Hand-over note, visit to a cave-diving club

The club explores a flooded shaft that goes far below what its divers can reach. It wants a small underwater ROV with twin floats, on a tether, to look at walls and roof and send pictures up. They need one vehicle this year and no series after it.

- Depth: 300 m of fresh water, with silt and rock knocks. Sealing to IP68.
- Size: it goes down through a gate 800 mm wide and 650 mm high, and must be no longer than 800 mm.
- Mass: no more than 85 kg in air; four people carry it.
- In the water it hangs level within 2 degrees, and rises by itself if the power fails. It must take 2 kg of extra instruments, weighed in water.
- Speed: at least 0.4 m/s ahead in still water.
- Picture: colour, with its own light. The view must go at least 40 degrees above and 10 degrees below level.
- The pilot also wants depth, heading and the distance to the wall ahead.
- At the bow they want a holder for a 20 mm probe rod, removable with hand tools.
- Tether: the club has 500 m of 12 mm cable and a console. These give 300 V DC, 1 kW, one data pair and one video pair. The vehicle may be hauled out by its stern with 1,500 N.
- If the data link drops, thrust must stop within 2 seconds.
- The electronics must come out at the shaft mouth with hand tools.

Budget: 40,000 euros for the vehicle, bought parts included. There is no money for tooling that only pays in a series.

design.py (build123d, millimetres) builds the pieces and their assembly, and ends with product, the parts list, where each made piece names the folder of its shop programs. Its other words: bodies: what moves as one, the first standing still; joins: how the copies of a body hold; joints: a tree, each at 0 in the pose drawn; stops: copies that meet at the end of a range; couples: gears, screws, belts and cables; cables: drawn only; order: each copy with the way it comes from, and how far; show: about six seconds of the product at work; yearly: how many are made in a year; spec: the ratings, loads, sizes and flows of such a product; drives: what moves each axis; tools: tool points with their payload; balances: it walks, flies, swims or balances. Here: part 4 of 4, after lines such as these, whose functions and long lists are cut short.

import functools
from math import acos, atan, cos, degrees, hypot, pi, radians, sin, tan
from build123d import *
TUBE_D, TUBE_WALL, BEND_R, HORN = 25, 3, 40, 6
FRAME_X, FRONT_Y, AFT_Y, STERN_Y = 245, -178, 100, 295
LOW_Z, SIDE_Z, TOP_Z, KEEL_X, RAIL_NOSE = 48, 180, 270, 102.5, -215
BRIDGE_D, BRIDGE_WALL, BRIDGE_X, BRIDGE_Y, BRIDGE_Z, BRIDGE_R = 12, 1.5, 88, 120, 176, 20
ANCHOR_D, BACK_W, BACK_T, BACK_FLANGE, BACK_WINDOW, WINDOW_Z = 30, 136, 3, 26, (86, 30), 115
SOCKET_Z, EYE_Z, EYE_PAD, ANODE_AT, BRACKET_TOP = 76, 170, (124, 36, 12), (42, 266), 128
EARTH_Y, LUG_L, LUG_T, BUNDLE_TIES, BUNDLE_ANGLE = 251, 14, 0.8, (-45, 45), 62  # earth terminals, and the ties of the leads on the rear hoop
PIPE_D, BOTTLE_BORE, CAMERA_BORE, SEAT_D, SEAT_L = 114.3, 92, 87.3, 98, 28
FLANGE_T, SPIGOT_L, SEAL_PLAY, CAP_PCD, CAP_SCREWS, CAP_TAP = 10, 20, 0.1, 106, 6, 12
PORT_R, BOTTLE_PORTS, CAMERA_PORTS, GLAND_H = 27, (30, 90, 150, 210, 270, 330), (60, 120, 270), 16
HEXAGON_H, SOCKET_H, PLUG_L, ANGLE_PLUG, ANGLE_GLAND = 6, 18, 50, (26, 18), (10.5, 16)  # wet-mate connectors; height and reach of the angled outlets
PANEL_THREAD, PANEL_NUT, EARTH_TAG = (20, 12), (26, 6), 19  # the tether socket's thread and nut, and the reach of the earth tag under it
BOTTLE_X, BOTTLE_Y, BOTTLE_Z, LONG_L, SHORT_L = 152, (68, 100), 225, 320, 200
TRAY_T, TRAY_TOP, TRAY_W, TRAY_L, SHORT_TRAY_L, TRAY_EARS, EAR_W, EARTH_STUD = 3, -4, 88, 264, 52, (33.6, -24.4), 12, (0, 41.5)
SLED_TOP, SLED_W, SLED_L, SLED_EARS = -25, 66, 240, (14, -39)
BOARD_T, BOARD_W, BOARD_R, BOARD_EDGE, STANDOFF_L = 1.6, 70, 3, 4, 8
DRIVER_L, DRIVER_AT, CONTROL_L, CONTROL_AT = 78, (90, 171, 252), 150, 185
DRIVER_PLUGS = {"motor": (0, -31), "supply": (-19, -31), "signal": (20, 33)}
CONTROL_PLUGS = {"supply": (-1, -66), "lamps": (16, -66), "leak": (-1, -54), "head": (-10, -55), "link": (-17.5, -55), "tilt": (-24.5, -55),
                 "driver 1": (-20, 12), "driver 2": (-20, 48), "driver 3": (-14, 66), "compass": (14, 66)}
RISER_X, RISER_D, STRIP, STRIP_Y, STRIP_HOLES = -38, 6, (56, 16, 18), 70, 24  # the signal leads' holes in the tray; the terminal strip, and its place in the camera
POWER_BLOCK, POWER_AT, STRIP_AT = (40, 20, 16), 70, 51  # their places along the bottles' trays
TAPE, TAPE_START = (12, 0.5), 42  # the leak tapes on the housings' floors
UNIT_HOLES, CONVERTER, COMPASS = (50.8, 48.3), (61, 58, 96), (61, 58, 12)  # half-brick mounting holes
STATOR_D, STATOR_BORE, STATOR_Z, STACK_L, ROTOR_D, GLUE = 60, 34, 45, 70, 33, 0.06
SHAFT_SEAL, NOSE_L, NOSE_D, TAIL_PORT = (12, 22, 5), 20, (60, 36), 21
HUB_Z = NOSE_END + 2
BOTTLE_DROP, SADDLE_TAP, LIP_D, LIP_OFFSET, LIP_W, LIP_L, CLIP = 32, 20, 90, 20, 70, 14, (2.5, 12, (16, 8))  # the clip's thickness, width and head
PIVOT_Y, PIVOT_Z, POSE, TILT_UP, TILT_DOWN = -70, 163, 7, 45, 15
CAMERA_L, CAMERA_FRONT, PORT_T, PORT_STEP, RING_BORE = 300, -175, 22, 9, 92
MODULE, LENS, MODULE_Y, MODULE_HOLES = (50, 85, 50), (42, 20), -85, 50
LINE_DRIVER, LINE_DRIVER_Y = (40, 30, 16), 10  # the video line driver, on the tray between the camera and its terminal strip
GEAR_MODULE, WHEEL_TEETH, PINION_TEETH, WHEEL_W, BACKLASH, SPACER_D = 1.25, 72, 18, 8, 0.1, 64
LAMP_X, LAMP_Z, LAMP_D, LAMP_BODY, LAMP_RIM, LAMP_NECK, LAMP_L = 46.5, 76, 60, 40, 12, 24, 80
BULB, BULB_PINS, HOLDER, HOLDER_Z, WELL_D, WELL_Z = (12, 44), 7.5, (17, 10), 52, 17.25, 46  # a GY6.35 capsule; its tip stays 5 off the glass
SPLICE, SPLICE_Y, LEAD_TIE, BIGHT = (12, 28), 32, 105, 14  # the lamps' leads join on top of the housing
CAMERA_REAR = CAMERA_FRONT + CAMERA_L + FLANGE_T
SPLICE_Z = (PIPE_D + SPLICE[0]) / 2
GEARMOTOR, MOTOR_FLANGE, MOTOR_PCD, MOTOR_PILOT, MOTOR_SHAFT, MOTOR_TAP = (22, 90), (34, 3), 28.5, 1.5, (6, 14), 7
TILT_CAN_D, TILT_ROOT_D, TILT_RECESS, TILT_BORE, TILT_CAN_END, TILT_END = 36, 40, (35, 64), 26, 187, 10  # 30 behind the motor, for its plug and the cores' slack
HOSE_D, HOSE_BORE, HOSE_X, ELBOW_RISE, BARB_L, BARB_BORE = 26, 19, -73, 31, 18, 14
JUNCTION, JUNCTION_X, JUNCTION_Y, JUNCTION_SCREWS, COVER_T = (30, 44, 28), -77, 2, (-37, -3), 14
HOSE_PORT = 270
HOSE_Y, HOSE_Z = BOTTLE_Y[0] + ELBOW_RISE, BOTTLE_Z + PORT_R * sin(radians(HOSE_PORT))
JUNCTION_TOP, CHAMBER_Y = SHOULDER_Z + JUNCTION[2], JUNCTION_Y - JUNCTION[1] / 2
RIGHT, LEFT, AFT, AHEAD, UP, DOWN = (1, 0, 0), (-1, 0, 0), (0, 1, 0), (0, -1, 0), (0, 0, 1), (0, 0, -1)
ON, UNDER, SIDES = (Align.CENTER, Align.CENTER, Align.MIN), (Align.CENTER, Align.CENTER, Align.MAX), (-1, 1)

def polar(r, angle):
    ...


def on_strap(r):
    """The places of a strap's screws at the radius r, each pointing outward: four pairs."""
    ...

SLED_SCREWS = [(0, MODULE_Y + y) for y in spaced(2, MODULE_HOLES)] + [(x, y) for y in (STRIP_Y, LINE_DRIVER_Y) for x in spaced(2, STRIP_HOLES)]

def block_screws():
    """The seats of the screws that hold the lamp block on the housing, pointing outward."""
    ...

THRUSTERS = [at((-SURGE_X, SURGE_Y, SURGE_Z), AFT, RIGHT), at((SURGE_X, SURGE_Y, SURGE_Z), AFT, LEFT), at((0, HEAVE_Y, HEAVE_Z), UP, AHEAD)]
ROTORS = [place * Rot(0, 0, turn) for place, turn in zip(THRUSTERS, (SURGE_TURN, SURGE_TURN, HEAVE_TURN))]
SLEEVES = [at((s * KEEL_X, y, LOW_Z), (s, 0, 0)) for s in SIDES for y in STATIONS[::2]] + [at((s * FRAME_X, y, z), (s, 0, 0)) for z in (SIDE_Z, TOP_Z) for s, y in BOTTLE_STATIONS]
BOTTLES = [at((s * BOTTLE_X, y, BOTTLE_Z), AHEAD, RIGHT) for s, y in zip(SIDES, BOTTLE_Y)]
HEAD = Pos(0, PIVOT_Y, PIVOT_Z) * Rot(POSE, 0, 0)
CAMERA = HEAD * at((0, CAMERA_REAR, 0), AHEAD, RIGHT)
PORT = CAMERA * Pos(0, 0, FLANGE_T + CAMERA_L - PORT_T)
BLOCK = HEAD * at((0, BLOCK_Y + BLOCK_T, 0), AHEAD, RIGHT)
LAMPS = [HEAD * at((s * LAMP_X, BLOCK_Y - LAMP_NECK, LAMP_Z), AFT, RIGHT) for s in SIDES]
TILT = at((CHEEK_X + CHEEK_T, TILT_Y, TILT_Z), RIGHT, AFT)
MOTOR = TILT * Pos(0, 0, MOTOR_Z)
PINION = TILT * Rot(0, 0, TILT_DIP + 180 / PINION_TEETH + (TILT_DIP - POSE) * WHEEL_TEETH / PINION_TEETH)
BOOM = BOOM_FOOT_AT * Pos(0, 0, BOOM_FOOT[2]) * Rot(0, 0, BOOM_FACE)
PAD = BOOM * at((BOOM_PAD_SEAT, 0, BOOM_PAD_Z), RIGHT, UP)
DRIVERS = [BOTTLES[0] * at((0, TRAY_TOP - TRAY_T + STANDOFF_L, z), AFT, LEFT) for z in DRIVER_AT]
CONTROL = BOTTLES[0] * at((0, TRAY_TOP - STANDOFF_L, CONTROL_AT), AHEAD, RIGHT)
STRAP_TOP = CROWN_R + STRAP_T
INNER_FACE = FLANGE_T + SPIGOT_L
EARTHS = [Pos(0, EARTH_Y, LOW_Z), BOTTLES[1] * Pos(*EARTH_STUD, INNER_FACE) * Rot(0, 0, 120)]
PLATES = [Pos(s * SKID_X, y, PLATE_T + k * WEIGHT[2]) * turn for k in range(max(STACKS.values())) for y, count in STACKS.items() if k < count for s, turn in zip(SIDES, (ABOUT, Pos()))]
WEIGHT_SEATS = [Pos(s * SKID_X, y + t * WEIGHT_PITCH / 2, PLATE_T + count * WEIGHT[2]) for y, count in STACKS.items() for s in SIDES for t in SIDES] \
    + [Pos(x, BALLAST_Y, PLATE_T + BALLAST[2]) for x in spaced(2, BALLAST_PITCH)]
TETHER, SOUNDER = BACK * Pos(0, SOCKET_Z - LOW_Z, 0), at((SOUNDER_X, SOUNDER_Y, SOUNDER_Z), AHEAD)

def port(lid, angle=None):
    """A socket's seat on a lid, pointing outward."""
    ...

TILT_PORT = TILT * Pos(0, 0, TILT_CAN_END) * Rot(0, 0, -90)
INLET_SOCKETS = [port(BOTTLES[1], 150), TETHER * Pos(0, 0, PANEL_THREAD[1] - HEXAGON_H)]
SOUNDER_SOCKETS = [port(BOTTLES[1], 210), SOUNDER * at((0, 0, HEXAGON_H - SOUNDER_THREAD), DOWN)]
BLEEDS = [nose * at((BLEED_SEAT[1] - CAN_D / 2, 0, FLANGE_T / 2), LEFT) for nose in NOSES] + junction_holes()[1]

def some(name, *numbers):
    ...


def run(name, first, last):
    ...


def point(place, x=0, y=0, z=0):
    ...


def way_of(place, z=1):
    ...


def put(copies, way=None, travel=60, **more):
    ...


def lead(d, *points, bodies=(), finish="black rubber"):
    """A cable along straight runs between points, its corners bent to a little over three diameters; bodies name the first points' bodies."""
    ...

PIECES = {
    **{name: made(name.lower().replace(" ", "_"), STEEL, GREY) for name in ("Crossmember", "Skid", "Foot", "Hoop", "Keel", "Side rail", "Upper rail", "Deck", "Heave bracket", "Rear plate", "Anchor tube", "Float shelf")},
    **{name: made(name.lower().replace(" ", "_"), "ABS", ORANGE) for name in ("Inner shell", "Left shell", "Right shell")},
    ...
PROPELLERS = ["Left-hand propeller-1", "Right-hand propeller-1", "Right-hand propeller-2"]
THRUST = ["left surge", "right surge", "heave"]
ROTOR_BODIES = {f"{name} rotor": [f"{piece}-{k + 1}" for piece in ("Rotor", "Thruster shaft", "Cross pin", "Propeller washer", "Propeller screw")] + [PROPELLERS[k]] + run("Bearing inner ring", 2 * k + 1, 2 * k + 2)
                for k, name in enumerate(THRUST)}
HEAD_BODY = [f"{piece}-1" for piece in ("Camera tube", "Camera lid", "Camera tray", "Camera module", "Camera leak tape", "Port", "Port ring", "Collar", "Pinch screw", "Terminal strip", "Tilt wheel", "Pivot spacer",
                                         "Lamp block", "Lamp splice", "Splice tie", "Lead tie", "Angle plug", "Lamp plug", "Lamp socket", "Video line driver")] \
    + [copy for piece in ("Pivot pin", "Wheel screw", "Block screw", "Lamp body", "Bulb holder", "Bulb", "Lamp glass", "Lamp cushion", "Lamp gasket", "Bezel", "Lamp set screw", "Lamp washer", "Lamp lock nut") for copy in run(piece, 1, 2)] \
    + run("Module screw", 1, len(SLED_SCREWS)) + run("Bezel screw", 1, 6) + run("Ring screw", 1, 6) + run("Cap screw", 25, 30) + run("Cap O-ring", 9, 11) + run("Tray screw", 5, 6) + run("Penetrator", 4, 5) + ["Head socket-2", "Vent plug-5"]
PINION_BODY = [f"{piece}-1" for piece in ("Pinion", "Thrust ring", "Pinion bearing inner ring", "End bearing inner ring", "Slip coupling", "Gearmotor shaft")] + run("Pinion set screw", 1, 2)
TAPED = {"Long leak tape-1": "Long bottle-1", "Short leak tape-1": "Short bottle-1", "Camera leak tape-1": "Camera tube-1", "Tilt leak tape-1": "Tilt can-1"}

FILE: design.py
# All welds are TIG fillets; motor halves are bonded with retaining compound, lamp holders with ceramic cement, tube plugs with sealant.
# The bolts through the plastic saddles are tightened to 3 N m.
WELDS = [("Crossmember-1", f"Skid-{k}") for k in (1, 2)] + [(f"Foot-{k + 1}", other) for k in range(4) for other in (f"Skid-{k % 2 + 1}", f"Hoop-{k // 2 + 1}")] \
    + [(hoop, other) for hoop in run("Hoop", 1, 2) for other in ("Keel-1", "Keel-2", "Side rail-1", "Side rail-2", "Upper rail-1")] \
    + [("Deck-1", other) for other in ("Hoop-2", "Heave bracket-1", "Rear plate-1", "Cable bridge-1")] + [("Upper rail-1", other) for other in ("Anchor tube-1", "Float shelf-1", "Float shelf-2")] \
    + [(f"Heel post-{k}", other) for k in (1, 2) for other in (f"Skid-{k}", "Deck-1")] + [(f"Propeller shoe-{k}", f"Skid-{k}") for k in (1, 2)] \
    + [(f"Toe rib-{k}", other) for k in (1, 2) for other in (f"Skid-{k}", f"Foot-{k}")] \
    + [("Anchor tube-1", "Rear plate-1"), ("Eye pad-1", "Rear plate-1"), ("Boom-1", "Boom foot-1")] \
    + [(f"Rail sleeve-{k + 1}", ("Keel-1", "Keel-2", "Side rail-1", "Side rail-2", "Upper rail-1", "Upper rail-1")[k // 2]) for k in range(len(SLEEVES))]
JOINS = [[a, b, "weld"] for a, b in WELDS] \
    + [[f"{a}-{k}", f"{b}-{k}", how] for k in (1, 2, 3) for a, b, how in (("Stator", "Thruster can", "glue"), ("Rotor", "Thruster shaft", "glue"), ("Cross pin", "Thruster shaft", "press"), ("Propeller screw", "Thruster shaft", "glue"))] \
    + [[f"{a}-{k + 1}", f"{b}-{k // 2 + 1}", "press"] for k in range(6) for a, b in (("Bearing inner ring", "Thruster shaft"), ("Shaft seal", "Thruster nose"))] \
    + [[copy, "Board tray-1", "press"] for copy in run("Standoff", 1, 16)] + [[copy, "Hoop-1", "tie"] for copy in run("Blue band", 1, 4)] \
    + [[f"{a}-{k}", f"{b}-{k}", how] for k in (1, 2) for a, b, how in (("Bulb holder", "Lamp body", "glue"), ("Bulb", "Bulb holder", "press"))] \
    + [[f"{a}-{k}", b, "press"] for k in (1, 2) for a, b in (("Pivot pin", "Collar-1"), ("Tilt seal", "Tilt gland-1"))] \
    + [["Collar-1", "Camera tube-1", "clamp"], ["Pivot bush-1", "Left cheek-1", "press"], ["Pivot bush-2", "Right cheek-1", "press"], ["Pinion bearing outer ring-1", "Tilt gland-1", "press"]] \
    + [[f"{name} bearing inner ring-1", "Pinion-1", "press"] for name in ("Pinion", "End")] + [[copy, "Slip coupling-1", "glue"] for copy in run("Pinion set screw", 1, 2)] \
    + [[f"Tilt buffer-{k}", f"Cross tie-{k}", "press"] for k in (1, 2)] + [[tape, housing, "glue"] for tape, housing in TAPED.items()] + [["Can liner-1", "Can strap-1", "glue"]] \
    + [[f"Surge clip-{k + 1}", f"{other}-{k // 2 + 1}", "clamp"] for k in range(4) for other in ("Thruster can", "Surge saddle")] \
    + [[f"Bottle clip-{k + 1}", other, "clamp"] for k in range(4) for other in (("Long bottle-1", "Short bottle-1")[k // 2], f"Bottle saddle-{k + 1}")] \
    + [["Lead tie-1", "Camera tube-1", "tie"], ["Splice tie-1", "Camera tube-1", "tie"], ["Splice tie-1", "Lamp splice-1", "tie"], ["Bundle tie-3", "Keel-2", "tie"]] \
    + [[copy, "Cable bridge-1", "tie"] for copy in run("Riser tie", 1, 2) + run("Bridge tie", 1, 4)] \
    + [[copy, "Hoop-2", "tie"] for copy in run("Bundle tie", 1, 2)] + [[copy, "Upper rail-1", "glue"] for copy in run("Tube plug", 1, 2)] + [[copy, "Board tray-1", "press"] for copy in run("Grommet", 1, 3)] \
    + [[f"Hose clip-{k + 1}", ("Short hose-1", "Long hose-1")[k // 2], "clamp"] for k in range(4)] \
    + [[a, b, "press"] for a, b in (("Short hose-1", "Elbow plug-1"), ("Short hose-1", "Hose elbow-1"), ("Long hose-1", "Hose elbow-1"), ("Long hose-1", "Hose barb-1"))]


def thruster_steps(k):
    n, out, back = k + 1, way_of(THRUSTERS[k]), way_of(THRUSTERS[k], -1)
    pair = lambda piece: (f"{piece}-{2 * k + 1}", f"{piece}-{2 * k + 2}")
    bearing = list(zip(pair("Bearing inner ring"), pair("Bearing outer ring")))
    return [
        {"group": f"rotor {n}", "steps": [put(f"Thruster shaft-{n}"), put(f"Rotor-{n}", out, 170), put(list(bearing[0]), back, 20), put(list(bearing[1]), out, 80)]},  # pressed on by their inner rings
        {"group": f"tail {n}", "steps": [put(f"Thruster tail-{n}"), put(pair("Can O-ring")[0], out, 20), put([f"Penetrator-{n}", f"Oil compensator-{n}", f"Fill valve-{n}"], back, 20)]},
        {"group": f"nose {n}", "steps": [put(f"Thruster nose-{n}"), put(pair("Can O-ring")[1], back, 20), put(pair("Shaft seal")[0], back, 25), put(pair("Shaft seal")[1], out, 25),
                                         put(f"Bleed screw-{n}", way_of(BLEEDS[k]), 20)]},
        {"group": f"thruster {n}", "steps": [
            put(f"Thruster can-{n}"), put(f"Stator-{n}", out, 120), put(f"@tail {n}", back, 30), put(run("Can screw", 8 * k + 1, 8 * k + 4), back, 30), put(f"@rotor {n}", out, 150), put(f"@nose {n}", out, 90),
            put(run("Can screw", 8 * k + 5, 8 * k + 8), out, 70), put(f"Cross pin-{n}", tuple(ROTORS[k].y_axis.direction), 60)]},
    ]


def propeller_steps(k, travel):
    return [put(copy, way_of(THRUSTERS[k]), travel) for copy in (PROPELLERS[k], f"Propeller washer-{k + 1}", f"Propeller screw-{k + 1}")]


def bottle_steps(k):
    n, tube, tape, length = k + 1, ("Long bottle-1", "Short bottle-1")[k], ("Long leak tape-1", "Short leak tape-1")[k], (LONG_L, SHORT_L)[k]
    fittings = (run("Lid socket", 1, 3) + ["Tilt socket-1", "Head socket-1", "Vent plug-1"], run("Vent plug", 2, 4) + ["Inlet socket-1", "Sounder socket-1", "Depth sensor-1"])[k]
    boards = [put("@tray", AHEAD, 30), put(run("Tray screw", 1, 2), AHEAD, 290), put(run("Driver board", 1, 3), UP), put(run("Board screw", 1, 12), UP), put("Control board-1", DOWN), put(run("Board screw", 13, 16), DOWN)]
    power = [put("@power tray", AHEAD, 30), put(run("Tray screw", 3, 4), AHEAD, 80), put("Earth lug-2", AHEAD, 80), put("Earth screw-2", AHEAD, 80)]
    return [
        {"group": f"lid {n}", "steps": [put(f"Bottle lid-{n}"), *(put(f"Cap O-ring-{2 * k + j}", AHEAD, 30) for j in (1, 2)), put(f"Link socket-{n}", AFT, 50), put(fittings, AFT, 50), *(boards, power)[k]]},
        {"group": f"cap {n}", "steps": [put(f"Bottle cap-{n}"), *(put(f"Cap O-ring-{2 * k + j}", AFT, 30) for j in (5, 6)), put(("Compass-1", "Converter-1")[k], AFT, 20), put(run("Unit screw", 4 * k + 1, 4 * k + 4), AFT, 110)]},
        {"group": f"bottle {n}", "steps": [put(tube), put(tape, path=[[0, 0, 10], [0, length, 0]]), put(f"@cap {n}", AHEAD, 130), put(run("Cap screw", 6 * k + 13, 6 * k + 18), AHEAD, 30),
                                           put(f"@lid {n}", AFT, length), put(run("Cap screw", 6 * k + 1, 6 * k + 6), AFT)]},
    ]


def lamp_steps(k):
    n = k + 1
    return {"group": f"lamp {n}", "steps": [put(f"Lamp body-{n}"), *(put(copy, FORE) for copy in (f"Bulb holder-{n}", f"Bulb-{n}", f"Lamp gasket-{n}", f"Lamp glass-{n}", f"Lamp cushion-{n}", f"Bezel-{n}")),
                                            put(run("Bezel screw", 3 * k + 1, 3 * k + 3), FORE, 20), put(f"Penetrator-{4 + k}", REAR, 20)]}


def fairing_steps(k):
    n, s = k + 1, SIDES[k]
    out, inward = (s, 0, 0), (-s, 0, 0)
    screws = on_strap(STRAP_TOP)
    return [put(f"Backing strap-{n}", out, 200), put(f"Inner shell-{n}", path=[[-s * 70, 0, 0], [0, 0, 300]]), put(("Left shell-1", "Right shell-1")[k], out, 200), put(f"Strap-{n}", out, 170),
            *(put(run("Strap screw", 8 * k + j + 1, 8 * k + j + 2), way_of(screws[j]), 40) for j in range(0, 8, 2)),
            put(f"Batten-{n}", path=[[0, 0, 12], [0, -450, 0]]), put(run("Sole screw", 3 * k + 1, 3 * k + 3), DOWN, 30)]


FORE, REAR, CROWN = way_of(CAMERA), way_of(CAMERA, -1), way_of(HEAD)
ORDER = [
    {"group": "weldment", "steps": [
        put("Crossmember-1"), put("Skid-1", LEFT), put("Skid-2", RIGHT), put(run("Foot", 1, 4), UP), put(run("Toe rib", 1, 2), UP), put("Hoop-1", UP), put(run("Keel", 1, 2) + run("Side rail", 1, 2), AFT, 450), put("Hoop-2", AFT, 200),
        put("Propeller shoe-1", RIGHT), put("Propeller shoe-2", LEFT), put(run("Heel post", 1, 2), UP), put("Deck-1", AFT, 170), put("Cable bridge-1", UP, 240),
        put("Heave bracket-1", UP, 240), put("Rear plate-1", UP, 240), put("Eye pad-1", AFT, 20), put("Anchor tube-1", UP), put("Upper rail-1", UP),
        *(put(run("Rail sleeve", k + 1, k + 2), way_of(SLEEVES[k]), 40) for k in range(0, len(SLEEVES), 2)), put(run("Float shelf", 1, 2), UP)]},
    put("@weldment"), put(run("Blue band", 1, 4), in_place="tied"), put(run("Tube plug", 1, 2), AHEAD, 20),
    put(run("Weight stud", 1, len(WEIGHT_SEATS)), UP, 300), *(put(run("Trim weight", k + 1, k + 2), UP, 300) for k in range(0, len(PLATES), 2)), put("Ballast-1", UP, 300),
    *(put(run(piece, 1, len(WEIGHT_SEATS)), UP, 300) for piece in ("Weight washer", "Weight nut")),
    put(run("Anode", 1, 2), path=[[0, 0, 100], [0, -20, 0], [0, 0, 200]]), put(run("Anode screw", 1, 2), UP, 250),
    put(["Tether socket-1", "Eye bolt-1"], AFT), put("Earth lug-1", UP, 15), put("Earth screw-1", UP, 250),
    *(put(copy, path=[[0, -30, 0], [0, 0, 250]]) for copy in ("Earth tag-1", "Tether nut-1")), put("Inlet plug-2", path=[[0, -90, 0], [0, 0, 250]]),
    put(run("Pillar", 1, 6), UP), put(run("Pillar screw", 1, 6), DOWN, 60),
    *(step for k in range(3) for step in thruster_steps(k)),
    put(run("Surge saddle", 1, 2), AFT, 300), *(put(run(piece, 1, 4), path=[[0, 0, 20], [0, 220, 0]]) for piece in ("Surge washer", "Surge bolt")), put("Can saddle-1", UP, 220),
    put(["@thruster 1"], AFT, 330), put(["@thruster 2"], AFT, 330), put("@thruster 3", UP, 290),
    put(some("Surge clip", 1, 3), AFT, 200), *(put(f"Surge clip-{2 * k + 2}", path=[[0, -140, 0], [-s * 60, 0, 0], [0, 0, 400]]) for k, s in enumerate(SIDES)),
    {"group": "lined strap", "steps": [put("Can strap-1"), put("Can liner-1", AFT, 80)]},
    put("@lined strap", path=[[0, -40, 0], [0, 0, 25], [0, -50, 0], [0, 0, 450]]), put(run("Can bolt", 1, 2), path=[[0, -56, 0], [0, 0, 450]]),
    *propeller_steps(0, 150), *propeller_steps(1, 150),
    {"group": "tray", "steps": [put("Board tray-1"), put(run("Standoff", 1, 12), DOWN, 40), put(run("Standoff", 13, 16), UP, 40), put(run("Grommet", 1, 3), UP, 20),
                                put("Power block-1", DOWN), put(run("Terminal screw", 1, 2), UP, 20)]},
    {"group": "power tray", "steps": [put("Power tray-1"), put("Power block-2", UP), put(run("Terminal screw", 3, 4), DOWN, 20), put("Terminal strip-2", DOWN), put(run("Terminal screw", 5, 6), UP, 30)]},
    *bottle_steps(0), *bottle_steps(1),
    lamp_steps(0), lamp_steps(1),
    {"group": "camera tray", "steps": [put("Camera tray-1"), put(["Camera module-1", "Video line driver-1", "Terminal strip-1"], CROWN), put(run("Module screw", 1, len(SLED_SCREWS)), way_of(HEAD, -1), 30)]},
    {"group": "camera lid", "steps": [put("Camera lid-1"), put("Cap O-ring-9", FORE, 30), put("Cap O-ring-10", FORE, 30), put(["Head socket-2", "Lamp socket-1", "Vent plug-5"], REAR, 20), put("@camera tray", FORE, 30),
                                      put(run("Tray screw", 5, 6), FORE, 280)]},
    {"group": "port", "steps": [put("Port-1"), put("Cap O-ring-11", FORE, 30)]},
    {"group": "collar", "steps": [put("Collar-1"), put("Pivot pin-1", LEFT, 20), put("Pivot pin-2", RIGHT, 20)]},
    {"group": "head", "steps": [
        put("Camera tube-1"), put("Camera leak tape-1", path=[[10 * v for v in CROWN], [CAMERA_L * v for v in REAR]]),
        put("@collar", REAR, 160), put("Pinch screw-1", RIGHT, 90), put("@camera lid", REAR, 300), put(run("Cap screw", 25, 30), REAR, 40), put("@port", FORE, 40), put("Port ring-1", FORE, 20),
        put(run("Ring screw", 1, 6), FORE, 30), put("Tilt wheel-1", RIGHT, 30), put(run("Wheel screw", 1, 2), RIGHT, 40), put("Pivot spacer-1", LEFT, 30), put("Lamp block-1", CROWN),
        *(put(f"Block screw-{k + 1}", way_of(BLOCK * seat), 70) for k, seat in enumerate(block_screws())), put("@lamp 1", FORE, 110), put("@lamp 2", FORE, 110),
        *(put(run(piece, 1, 2), CROWN, 20) for piece in ("Lamp set screw", "Lamp washer", "Lamp lock nut")), put(["Angle plug-1", "Lamp plug-1"], REAR, 30),
        put("Lamp splice-1", CROWN, 20), put(["Splice tie-1", "Lead tie-1"], in_place="tied")]},
    {"group": "tilt can", "steps": [put("Tilt can-1"), put("Tilt leak tape-1", path=[[0, 0, 5], [-175, 0, 0]]), put("Angle penetrator-1", RIGHT, 20)]},
    {"group": "tilt drive", "steps": [
        put("Tilt gland-1"), put("Tilt seal-1", LEFT, 20), put("Tilt seal-2", LEFT, 20), put("Tilt O-ring-1", RIGHT, 30), put(["Pinion bearing inner ring-1", "Pinion bearing outer ring-1"], RIGHT, 40), put("Pinion-1", LEFT, 70),
        put("Thrust ring-1", RIGHT, 30), put(["End bearing inner ring-1", "End bearing outer ring-1"], RIGHT, 30), put("Slip coupling-1", RIGHT, 30), put("Motor mount-1", RIGHT, 40), put(["Gearmotor-1", "Gearmotor shaft-1"], RIGHT, 30),
        put(run("Motor screw", 1, 2), RIGHT, 130), put(run("Pinion set screw", 1, 2), tuple(PINION.x_axis.direction), 40), put("@tilt can", RIGHT, 150)]},
    {"group": "right cheek", "steps": [
        put("Right cheek-1"), put("Pivot bush-2", LEFT, 20), put("Sounder bracket-1", RIGHT, 130), put(run("Bracket screw", 1, 2), RIGHT, 130), put("Sounder-1", AHEAD, 100), put("Panel nut-1", AFT, 45),
        put("Sounder plug-2", AFT, 20)]},
    {"group": "boom", "steps": [put("Boom foot-1"), put("Boom-1", LEFT, 20)]},
    {"group": "junction", "steps": [put("Junction block-1"), put("Hose barb-1", AFT, 20), put("Bleed screw-4", AHEAD, 20), put("Junction O-ring-1", UP, 20)]},
    {"group": "junction cover", "steps": [put("Junction cover-1"), put("Penetrator-6", UP, 20), put("Bleed screw-5", AHEAD, 20)]},
    *({"group": f"cross tie {n}", "steps": [put(f"Cross tie-{n}"), put(f"Tilt buffer-{n}", RIGHT, 120)]} for n in (1, 2)),
    {"group": "cradle", "steps": [
        put("Left cheek-1"), put("Pivot bush-1", RIGHT, 20), put("@junction", UP), put("@junction cover", UP), put(run("Junction screw", 1, 2), UP), put("@cross tie 1", RIGHT), put("@cross tie 2", RIGHT),
        put(run("Cross tie screw", 1, 2), LEFT, 40), put("@head", path=[[15, 0, 0], [0, 0, 250]]), put("@right cheek", RIGHT, 40), put(run("Cross tie screw", 3, 4), RIGHT, 40)]},
    put("@cradle", UP, 500),
    *(put(run(piece, 2 * k + 1, 2 * k + 2), (s, 0, 0), 60) for piece in ("Rail washer", "Cheek bolt") for k, s in enumerate(SIDES)),
    *(put(run("Cradle shim", 2 * k + 1, 2 * k + 2), path=[[0, 0, 40], [s * 10, 0, 0], [0, 0, 450]]) for k, s in enumerate(SIDES)),
    put("@tilt drive", path=[[24, 0, 0], [0, 60, -14], [220, 0, 0]]), put(run("Tilt screw", 1, 4), RIGHT, 200),
    *(step for k, s in enumerate(SIDES) for step in (
        put(run("Bottle saddle", 2 * k + 1, 2 * k + 2), path=[[-s * 60, 0, 0], [0, 0, 450]]), put(some("Rail washer", *(2 * k + n for n in (5, 6, 9, 10))), (s, 0, 0), 30),
        put(some("Bottle bolt", *(2 * k + n for n in (1, 2, 5, 6))), (s, 0, 0), 60),
        *(put(f"Bottle clip-{2 * k + n}", path=[[0, way * LIP_L, 0], [-s * 16, 0, 10], [0, 0, 450]]) for n, way in zip((1, 2), SIDES)), put(f"@bottle {k + 1}", AHEAD, 450))),
    put("@boom", LEFT, 200), put(run("Boom screw", 1, 2), LEFT, 200), put("Feeler-1", LEFT, 190), put("Boom pad-1", way_of(PAD), 40), put("Pad screw-1", way_of(PAD), 50), put("Boom knob-1", tuple(BOOM.y_axis.direction), 10),
    {"group": "hose", "steps": [put("Hose elbow-1"), put("Short hose-1", LEFT, 30), put(run("Hose clip", 1, 2), LEFT, 50), put("Long hose-1", AHEAD, 30), put(run("Hose clip", 3, 4), AHEAD, 100),
                                put("Elbow plug-1", LEFT, 30)]},
    put("@hose", path=[[0, 26, 0], [0, 0, 400]]),
    put(run("Link plug", 1, 2) + run("Lead plug", 1, 3) + ["Inlet plug-1", "Tilt plug-1", "Sounder plug-1"], AFT, 20),
    put(run("Bundle tie", 1, 3) + run("Riser tie", 1, 2) + run("Bridge tie", 1, 4), in_place="tied"),
    put(run("Front float", 1, 2), UP, 260), put(run("Rear float", 1, 2), UP, 260),
    *fairing_steps(0), *fairing_steps(1), *propeller_steps(2, 300),
    put(run("Stud", 1, 6), UP, 40), put("Tie bar-1", UP, 30), put(run("Stud washer", 1, 6), UP, 30), put(run("Stud nut", 1, 6), UP, 30),
]


def within(place, *points):
    return [point(place, *p) for p in points]


def to_plug(bottle, angle, y):
    """The last two points of a lead that comes in from y on the plug at a lid's port; angle None is the centre port."""
    return [point(port(BOTTLES[bottle], angle), z=z) for z in (y - BOTTLE_Y[bottle], SOCKET_H)]


def from_socket(lid, angle, z, dx=0, dy=0):
    """The first two points of a socket's tail, which runs straight in as far as z."""
    x, y = polar(PORT_R, angle) if angle is not None else (0, 0)
    return within(lid, (x + dx, y + dy, 8), (x + dx, y + dy, z))


def plugged(board, plug, rise):
    """The last two points of a lead that comes down on a plug."""
    return point(board, *plug, BOARD_T + rise), point(board, *plug, BOARD_T)


def on_hoop(d, angle, *xs):
    """Points of a lead that lies along the rear hoop."""
    y, z = polar((TUBE_D + d) / 2, angle)
    return [(x, AFT_Y + y, LOW_Z + z) for x in xs]


def on_keel(d, angle, *ys):
    x, z = polar((TUBE_D + d) / 2, angle)
    return [(KEEL_X + x, y, LOW_Z + z) for y in ys]


def on_leg(side, d, angle, *zs):
    """Points of a lead that climbs a leg of the cable bridge, at angle astern of its outer side."""
    x, y = polar((BRIDGE_D + d) / 2, angle)
    return [(side * (BRIDGE_X + x), BRIDGE_Y + y, z) for z in zs]


def earth_lead(k, *points):
    return lead(2.5, *points, point(EARTHS[k], 0, LUG_L + 9, 2.2), point(EARTHS[k], 0, LUG_L, 2.2), finish="green plastic")


def winding(k):
    """From a thruster's winding out through its tail."""
    return point(THRUSTERS[k], TAIL_PORT, 0, STATOR_Z - 8), point(THRUSTERS[k], TAIL_PORT, 0, -GLAND_H - 20)


def driver_leads(k, angle, lane, feed):
    """The motor's tail from its socket along lane, 48 V from the power block round the tray's end at feed, and the throttle signal from the control board."""
    motor, supply, signal = (plugged(DRIVERS[k], DRIVER_PLUGS[plug], rise) for plug, rise in (("motor", PORT_R - DRIVER_TOP), ("supply", 16), ("signal", 13)))
    source, plugs_at, x = plugged(CONTROL, CONTROL_PLUGS[f"driver {k + 1}"], 10), DRIVER_AT[k] + DRIVER_PLUGS["motor"][1], polar(PORT_R, angle)[0]
    over = within(BOTTLES[0], (x, PORT_R, 45), (x, PORT_R, 65), (lane, PORT_R, 90), (lane, PORT_R, plugs_at - 40)) * (k > 0)
    round_end = within(BOTTLES[0], (feed, UNDER_TRAY, POWER_FACES[0]), (feed, UNDER_TRAY, 22), (feed, DRIVER_TOP + 16, 22), *[(feed, DRIVER_TOP + 16, plugs_at - 50)] * (k > 0))
    riser = [(RISER_X - BOTTLE_X, signal[0][1], height) for height in (source[0][2], signal[0][2])]
    return lead(5, *from_socket(BOTTLES[0], angle, 20), *over, *motor), lead(4, *round_end, *supply, finish=RED), lead(2.5, *source[::-1], *riser, *signal, finish=SLATE)


def to_control(plug, rise, *points):
    return *within(BOTTLES[0], *points), *plugged(CONTROL, CONTROL_PLUGS[plug], rise)


def coiled(start, end, turns, y, z, r):
    """The corners of a coil across a bottle, from x = start to end; it begins and ends at its bottom, heading for the lid."""
    square = ((-r, -r), (r, -r), (r, r), (-r, r)) * turns
    return [(start + (end - start) * k / (len(square) - 1), y + dy, z + dz) for k, (dy, dz) in enumerate(square)]


def to_camera(side):
    """Along the housing's top, under the tie, and down into an angled plug."""
    x, z = polar(PORT_R, 90 - side * 30)
    return within(HEAD, (side * 2.6, 80, SPINE), (side * 2.6, 118, SPINE), (x, CAMERA_REAR + ANGLE_PLUG[0], SPINE), (x, CAMERA_REAR + ANGLE_PLUG[0], z + ANGLE_PLUG[1]))


def lamp_lead(k):
    x = SIDES[k] * 2.2
    return lead(4, *within(LAMPS[k], (0, 0, HOLDER_Z + HOLDER[1]), (0, 0, LAMP_L + GLAND_H + 7)), *within(HEAD, (x, -24, SPLICE_Z + 0.2), (x, SPLICE_Y - SPLICE[1] / 2, SPLICE_Z + 0.2)), bodies=["head"])


RED, SLATE = "red plastic", "grey plastic"

DRIVER_TOP, UNDER_TRAY, OVER_TRAY = TRAY_TOP - TRAY_T + STANDOFF_L + BOARD_T, TRAY_TOP - TRAY_T - POWER_BLOCK[2] / 2, TRAY_TOP + POWER_BLOCK[2] / 2
POWER_FACES, STRIP_FACES = [POWER_AT + s * POWER_BLOCK[1] / 2 for s in SIDES], [STRIP_AT + s * STRIP[1] / 2 for s in SIDES]
CONVERTER_FACE, COMPASS_FACE = (length + 2 * FLANGE_T - INNER_FACE - unit[2] for length, unit in ((SHORT_L, CONVERTER), (LONG_L, COMPASS)))
BOTTLE_FLOOR, CAMERA_FLOOR = (TAPE[1] + 1.1 - bore / 2 for bore in (BOTTLE_BORE, CAMERA_BORE))
STRIP_TOP, SPINE, LINK_Z = SLED_TOP + STRIP[2], PIPE_D / 2 + 2.6, BRIDGE_Z + BRIDGE_D / 2 + 5

#   300 V DC, 3.4 A: from the console, whose stop button and insulation monitor cut it and so all drives; tether, feed-through socket, jumper, the right bottle's power block, converter
#   Earth: the tether's screen, by the socket's tag to the stud on the deck, by the jumper to the stud in the right lid, and by the power block to the converter's case
#   48 V, 21 A: from the converter to the same block, by the link (2 x 2.5 mm2, 7 signal cores) to the left bottle's power block, and from there to the three drivers and the control board
#   12 V, 3 A: from the control board, behind its own 2 A fuse; camera, brake and sensors each behind 1 A; 5 V, 0.2 A: its logic, the compass and, fused, the encoder
# Loads and inputs
#   left surge, right surge, heave: drivers 2, 1, 3, fused at 10 A; 5.2 A rated, 10 A peak, each by one 3 x 1 mm2 lead; sensorless, no brakes
#     the controller keeps the three together under 18 A
#     against the righting moment of 92 N m, rated surge lifts the bow by 12.5 degrees and a rated dive by 8, both inside the camera's 15 of down tilt
#     above 14 degrees the controller eases surge and heave off together; a rated dive leaves 70 N for going ahead, twice what 0.5 m/s takes
#   tilt motor (0.7 A, limited to 1 A), its brake (0.1 A to release) and encoder: the control board's bridge, brake switch and counter inputs, by the tilt lead
#     the count is set at half current against the front buffer; the brake holds the head whenever it isn't moving, and without power
#   lamps (2 x 24 V 50 W): each has its own 2 A fuse and current-limited 24 V converter on the control board, 2.1 A
#     while the depth sensor reads air they only light for a short test; lamps and camera are reached by the head lead through the oil-filled hose
# camera (12 V 4 W): fed by way of the video line driver (0.5 W)
#   sounder, depth sensor and telemetry: one RS-485 pair, joined with the video pair and the sensors' 12 V on the right bottle's terminal strip; compass: I2C
#   leak tapes, on the floors of both bottles, the camera housing and the tilt can: in parallel on the control board's leak input, by a core each in link, head lead and tilt lead
#   The drivers stop when their throttle pulses end, and the control board ends them one second after telemetry is lost.
CABLES = [
    # In the water, tied so that no span can reach a blade: jumper, link, three thrusters, tilt, sounder
    lead(6, *within(INLET_SOCKETS[1], (0, 0, SOCKET_H), (0, 0, PLUG_L + 13)), (52, 203, SOCKET_Z), *on_leg(1, 6, 22, SOCKET_Z, 165), (88, 132, 238), (88, 172, 238), *to_plug(1, 150, 172)),
    lead(10, *to_plug(1, None, 230)[::-1], (48, BRIDGE_Y, LINK_Z), (-48, BRIDGE_Y, LINK_Z), *to_plug(0, None, 190)),
    lead(6, *winding(0), (-114, 12, 112), (-114, 70, 112), *on_leg(-1, 6, -60, 112, 166), (-91, 126, 192), (-88, 140, 238), *to_plug(0, 30, 140)),
    lead(6, *winding(1), *on_keel(6, 118, 12), *on_hoop(6, 96, 94, -104), *on_leg(-1, 6, -20, 92, 165), (-102, 126, 192), (-106, 134, 254), *to_plug(0, 90, 146)),
    lead(6, *winding(2), *on_leg(-1, 6, 60, 52, 164), (-110, 158, 180), (-175, 168, 190), *to_plug(0, 150, 168)),
    lead(5, *within(TILT_PORT, *((ANGLE_GLAND[1] + x, 0, ANGLE_GLAND[0]) for x in (0, 11))), (262, -135, 92), (222, -158, 76), (182, -152, 70), (182, -104, 70), *on_keel(5, 88, -20, 104), *on_hoop(5, 70, 60, -112),
         *on_leg(-1, 5, 22, 95, 164), (-125, 138, 186), *to_plug(0, 210, 142)),
    lead(5, *within(SOUNDER_SOCKETS[1], (0, 0, SOCKET_H), (0, 0, PLUG_L + 18)), (172, -90, 100), (172, -188, 100), (212, -188, 104), (212, -110, 108), (135, -40, 75), *on_keel(5, 62, 20, 66), (110, 117, 66),
         *on_leg(1, 5, -22, 92, 158), (114, 122, 174), (128, 170, 174), *to_plug(1, 210, 170)),
    # To the head and on it
    lead(5, (-BOTTLE_X, HOSE_Y, HOSE_Z), (HOSE_X, HOSE_Y, HOSE_Z), (HOSE_X, JUNCTION_Y - 12, HOSE_Z), (JUNCTION_X, CHAMBER_Y, HOSE_Z)),
    lead(5, (JUNCTION_X, CHAMBER_Y, HOSE_Z), (JUNCTION_X, CHAMBER_Y, 300), (-26, -16, 296), *to_camera(-1), bodies=["frame", "frame", "frame", "head"]),
    lead(5, *within(HEAD, (0, SPLICE_Y + SPLICE[1] / 2, SPLICE_Z), (0, SPLICE_Y + SPLICE[1] / 2 + 6, SPLICE_Z)), *to_camera(1), bodies=["head"]),
    lamp_lead(0), lamp_lead(1),
    *(lead(4, *from_socket(CAMERA, angle, CAMERA_REAR - STRIP_Y), point(HEAD, polar(PORT_R, angle)[0], STRIP_Y, STRIP_TOP), bodies=["head"]) for angle in CAMERA_PORTS[:2]),
    *(lead(4, *within(HEAD, *((0, y, STRIP_TOP - 8) for y in ends)), bodies=["head"], finish=SLATE)
      for ends in ((STRIP_Y - STRIP[1] / 2, LINE_DRIVER_Y + LINE_DRIVER[1] / 2), (LINE_DRIVER_Y - LINE_DRIVER[1] / 2, MODULE_Y + MODULE[1] / 2))),
    lead(2, *within(CAMERA, (0, CAMERA_FLOOR, 60), (0, CAMERA_FLOOR, 42), (0, -29, 22), (0, -14, 22), (0, -14, CAMERA_REAR - STRIP_Y - STRIP[1] / 2)), bodies=["head"], finish=SLATE),
    lead(5, point(MOTOR, z=GEARMOTOR[1]), point(TILT_PORT, z=-8), finish=SLATE),
    lead(1.5, *within(TILT, (0, -11.8, TILT_CAN_END - TILT_END - 8), (0, -11.8, TILT_CAN_END - TILT_END - 1)), finish=SLATE),
    # In the left bottle
    lead(5, *from_socket(BOTTLES[0], None, 18, 1.5), *within(BOTTLES[0], (1.5, UNDER_TRAY, 38), (1.5, UNDER_TRAY, POWER_FACES[0])), finish=RED),
    *(wire for k, way in enumerate(((90, 0, 13), (30, 10, 7), (150, -10, -7))) for wire in driver_leads(k, *way)),
    lead(3, *to_control("supply", 16, (-1, UNDER_TRAY, POWER_FACES[1]), (-1, UNDER_TRAY, 86), (-1, -30, 100)), finish=RED),
    lead(2.5, *from_socket(BOTTLES[0], None, 20, -3), *to_control("link", 13, (-3, -9.5, 38), (-23, -9.5, 55), (-23, -9.5, 88), (-17.5, -26.6, 108)), finish=SLATE),
    lead(4, *from_socket(BOTTLES[0], 210, 24), *to_control("tilt", 16, (-24.5, -29.6, 55))),
    lead(3, *from_socket(BOTTLES[0], HOSE_PORT, 60, -2.5), *to_control("head", 16)), lead(4, *from_socket(BOTTLES[0], HOSE_PORT, 60, 2.5), *to_control("lamps", 16)),
    lead(2, *to_control("leak", -BOTTLE_FLOOR + TRAY_TOP - STANDOFF_L - BOARD_T, (0, BOTTLE_FLOOR, TAPE_START + 4)), finish=SLATE),
    lead(2.5, *to_control("compass", 15, (-16, -28.6, COMPASS_FACE), *coiled(-16, 14, 6, -19.6, 278, 9)), finish=SLATE),  # 400 long: it lets the lid and its whole tray come out of the tube
    # In the right bottle; the loops let the lid and its terminals come out of the tube
    lead(4, *from_socket(BOTTLES[1], 150, 20, -2), *within(BOTTLES[1], (-12, OVER_TRAY, 46), (-12, OVER_TRAY, POWER_FACES[0])), finish=RED),
    lead(5, *from_socket(BOTTLES[1], None, 18, 1.5), *within(BOTTLES[1], (10, OVER_TRAY, 42), (10, OVER_TRAY, POWER_FACES[0])), finish=RED),
    *(lead(3.5, *within(BOTTLES[1], (s * 3, 22, CONVERTER_FACE), (s * 3, 22, 36), (s * 27, 22, 36), (s * 27, 22, 92), (s * 10, OVER_TRAY, 92), (s * 10, OVER_TRAY, POWER_FACES[1])), finish=RED) for s in SIDES),
    *(lead(2.5, *from_socket(BOTTLES[1], angle, 15, dx, dy), *within(BOTTLES[1], (x, UNDER_TRAY, 33), (x, UNDER_TRAY, STRIP_FACES[0])), finish=SLATE) for angle, dx, dy, x in ((150, 2, -2.5, -12), (None, -3, 0, -3), (270, 0, 0, 8))),
    lead(4, *from_socket(BOTTLES[1], 210, STRIP_FACES[0])),
    lead(2, *within(BOTTLES[1], (0, BOTTLE_FLOOR, TAPE_START + 4), (0, BOTTLE_FLOOR, 88), (0, UNDER_TRAY, 88), (0, UNDER_TRAY, STRIP_FACES[1])), finish=SLATE),
    earth_lead(0, *within(TETHER, *((0, -EARTH_TAG, BACK_T + LUG_T + z) for z in (0, 7)))), earth_lead(1, *from_socket(BOTTLES[1], 150, 17, 2, 2.5)),
]

product = {
    "name": "Twin-float cave ROV",
    "yearly": 1,
    "pieces": PIECES,
    "bodies": {"frame": [], **ROTOR_BODIES, "head": HEAD_BODY, "tilt pinion": PINION_BODY},
    "joins": JOINS,
    "joints": [
        *({"name": name, "type": "hinge", "on": "frame", "moves": f"{name} rotor", "at": point(place, z=HUB_Z), "axis": way_of(place)} for name, place in zip(THRUST, THRUSTERS)),
        {"name": "tilt", "type": "hinge", "on": "frame", "moves": "head", "at": point(HEAD), "axis": LEFT, "range": [POSE - TILT_DOWN, POSE + TILT_UP]},
        {"name": "tilt pinion", "type": "hinge", "on": "frame", "moves": "tilt pinion", "at": point(PINION), "axis": LEFT},
    ],
    "stops": [{"joint": "tilt", "at": end, "between": ["Camera tube-1", f"Tilt buffer-{n}"]} for n, end in ((1, POSE - TILT_DOWN), (2, POSE + TILT_UP))],
    "couples": [{"follows": "tilt pinion", "drive": "tilt", "ratio": -WHEEL_TEETH / PINION_TEETH, "between": ["Pinion-1", "Tilt wheel-1"]}],
    "drives": [
        *({"joint": name, "by": [f"Stator-{k + 1}", f"Rotor-{k + 1}"], "rated": 1.5, "peak": 3, "speed": 7800} for k, name in enumerate(THRUST)),
        {"joint": "tilt", "by": ["Gearmotor-1", "Gearmotor shaft-1"], "rated": 6, "peak": 9, "speed": 35, "brake": True},
    ],
    "tools": [{"on": "Port-1", "at": point(PORT, z=PORT_T + PORT_STEP), "payload_kg": 0}],
    "balances": True,  # it swims, with its centre of buoyancy 129 over its centre of mass, level within a degree
    "cables": CABLES,
    # Each thruster is pumped empty at its bleed hole and filled through its valve; with the bleed screw shut, 15 ml more charge the compensator.
    # Hose and junction are pumped empty at the cover's bleed hole and filled at the block's. Neither this nor laying the leads is a step
    "order": ORDER,
    "show": [
        {"move": {"heave": 1080, "tilt": POSE - TILT_DOWN}, "seconds": 1.5},
        {"light": True, "move": {"left surge": 1080, "right surge": -1080, "heave": 1440, "tilt": POSE + TILT_UP}, "seconds": 2.5},
        {"move": {"left surge": 1800, "right surge": -360, "heave": 720, "tilt": 0}, "seconds": 2},
    ],
    "spec": {
        "grams": 70000,
        "volts": 300, "watts": 1000, "ip": 68,
        "loads": [{"on": "Eye bolt-1", "newtons": 1500, "way": AFT},  # the tether's pull
                  *({"on": copy, "newtons": 150, "way": way_of(place, -1)} for copy, place in zip(PROPELLERS, THRUSTERS))],  # thrust at peak torque; 75 N at rated
    },
}
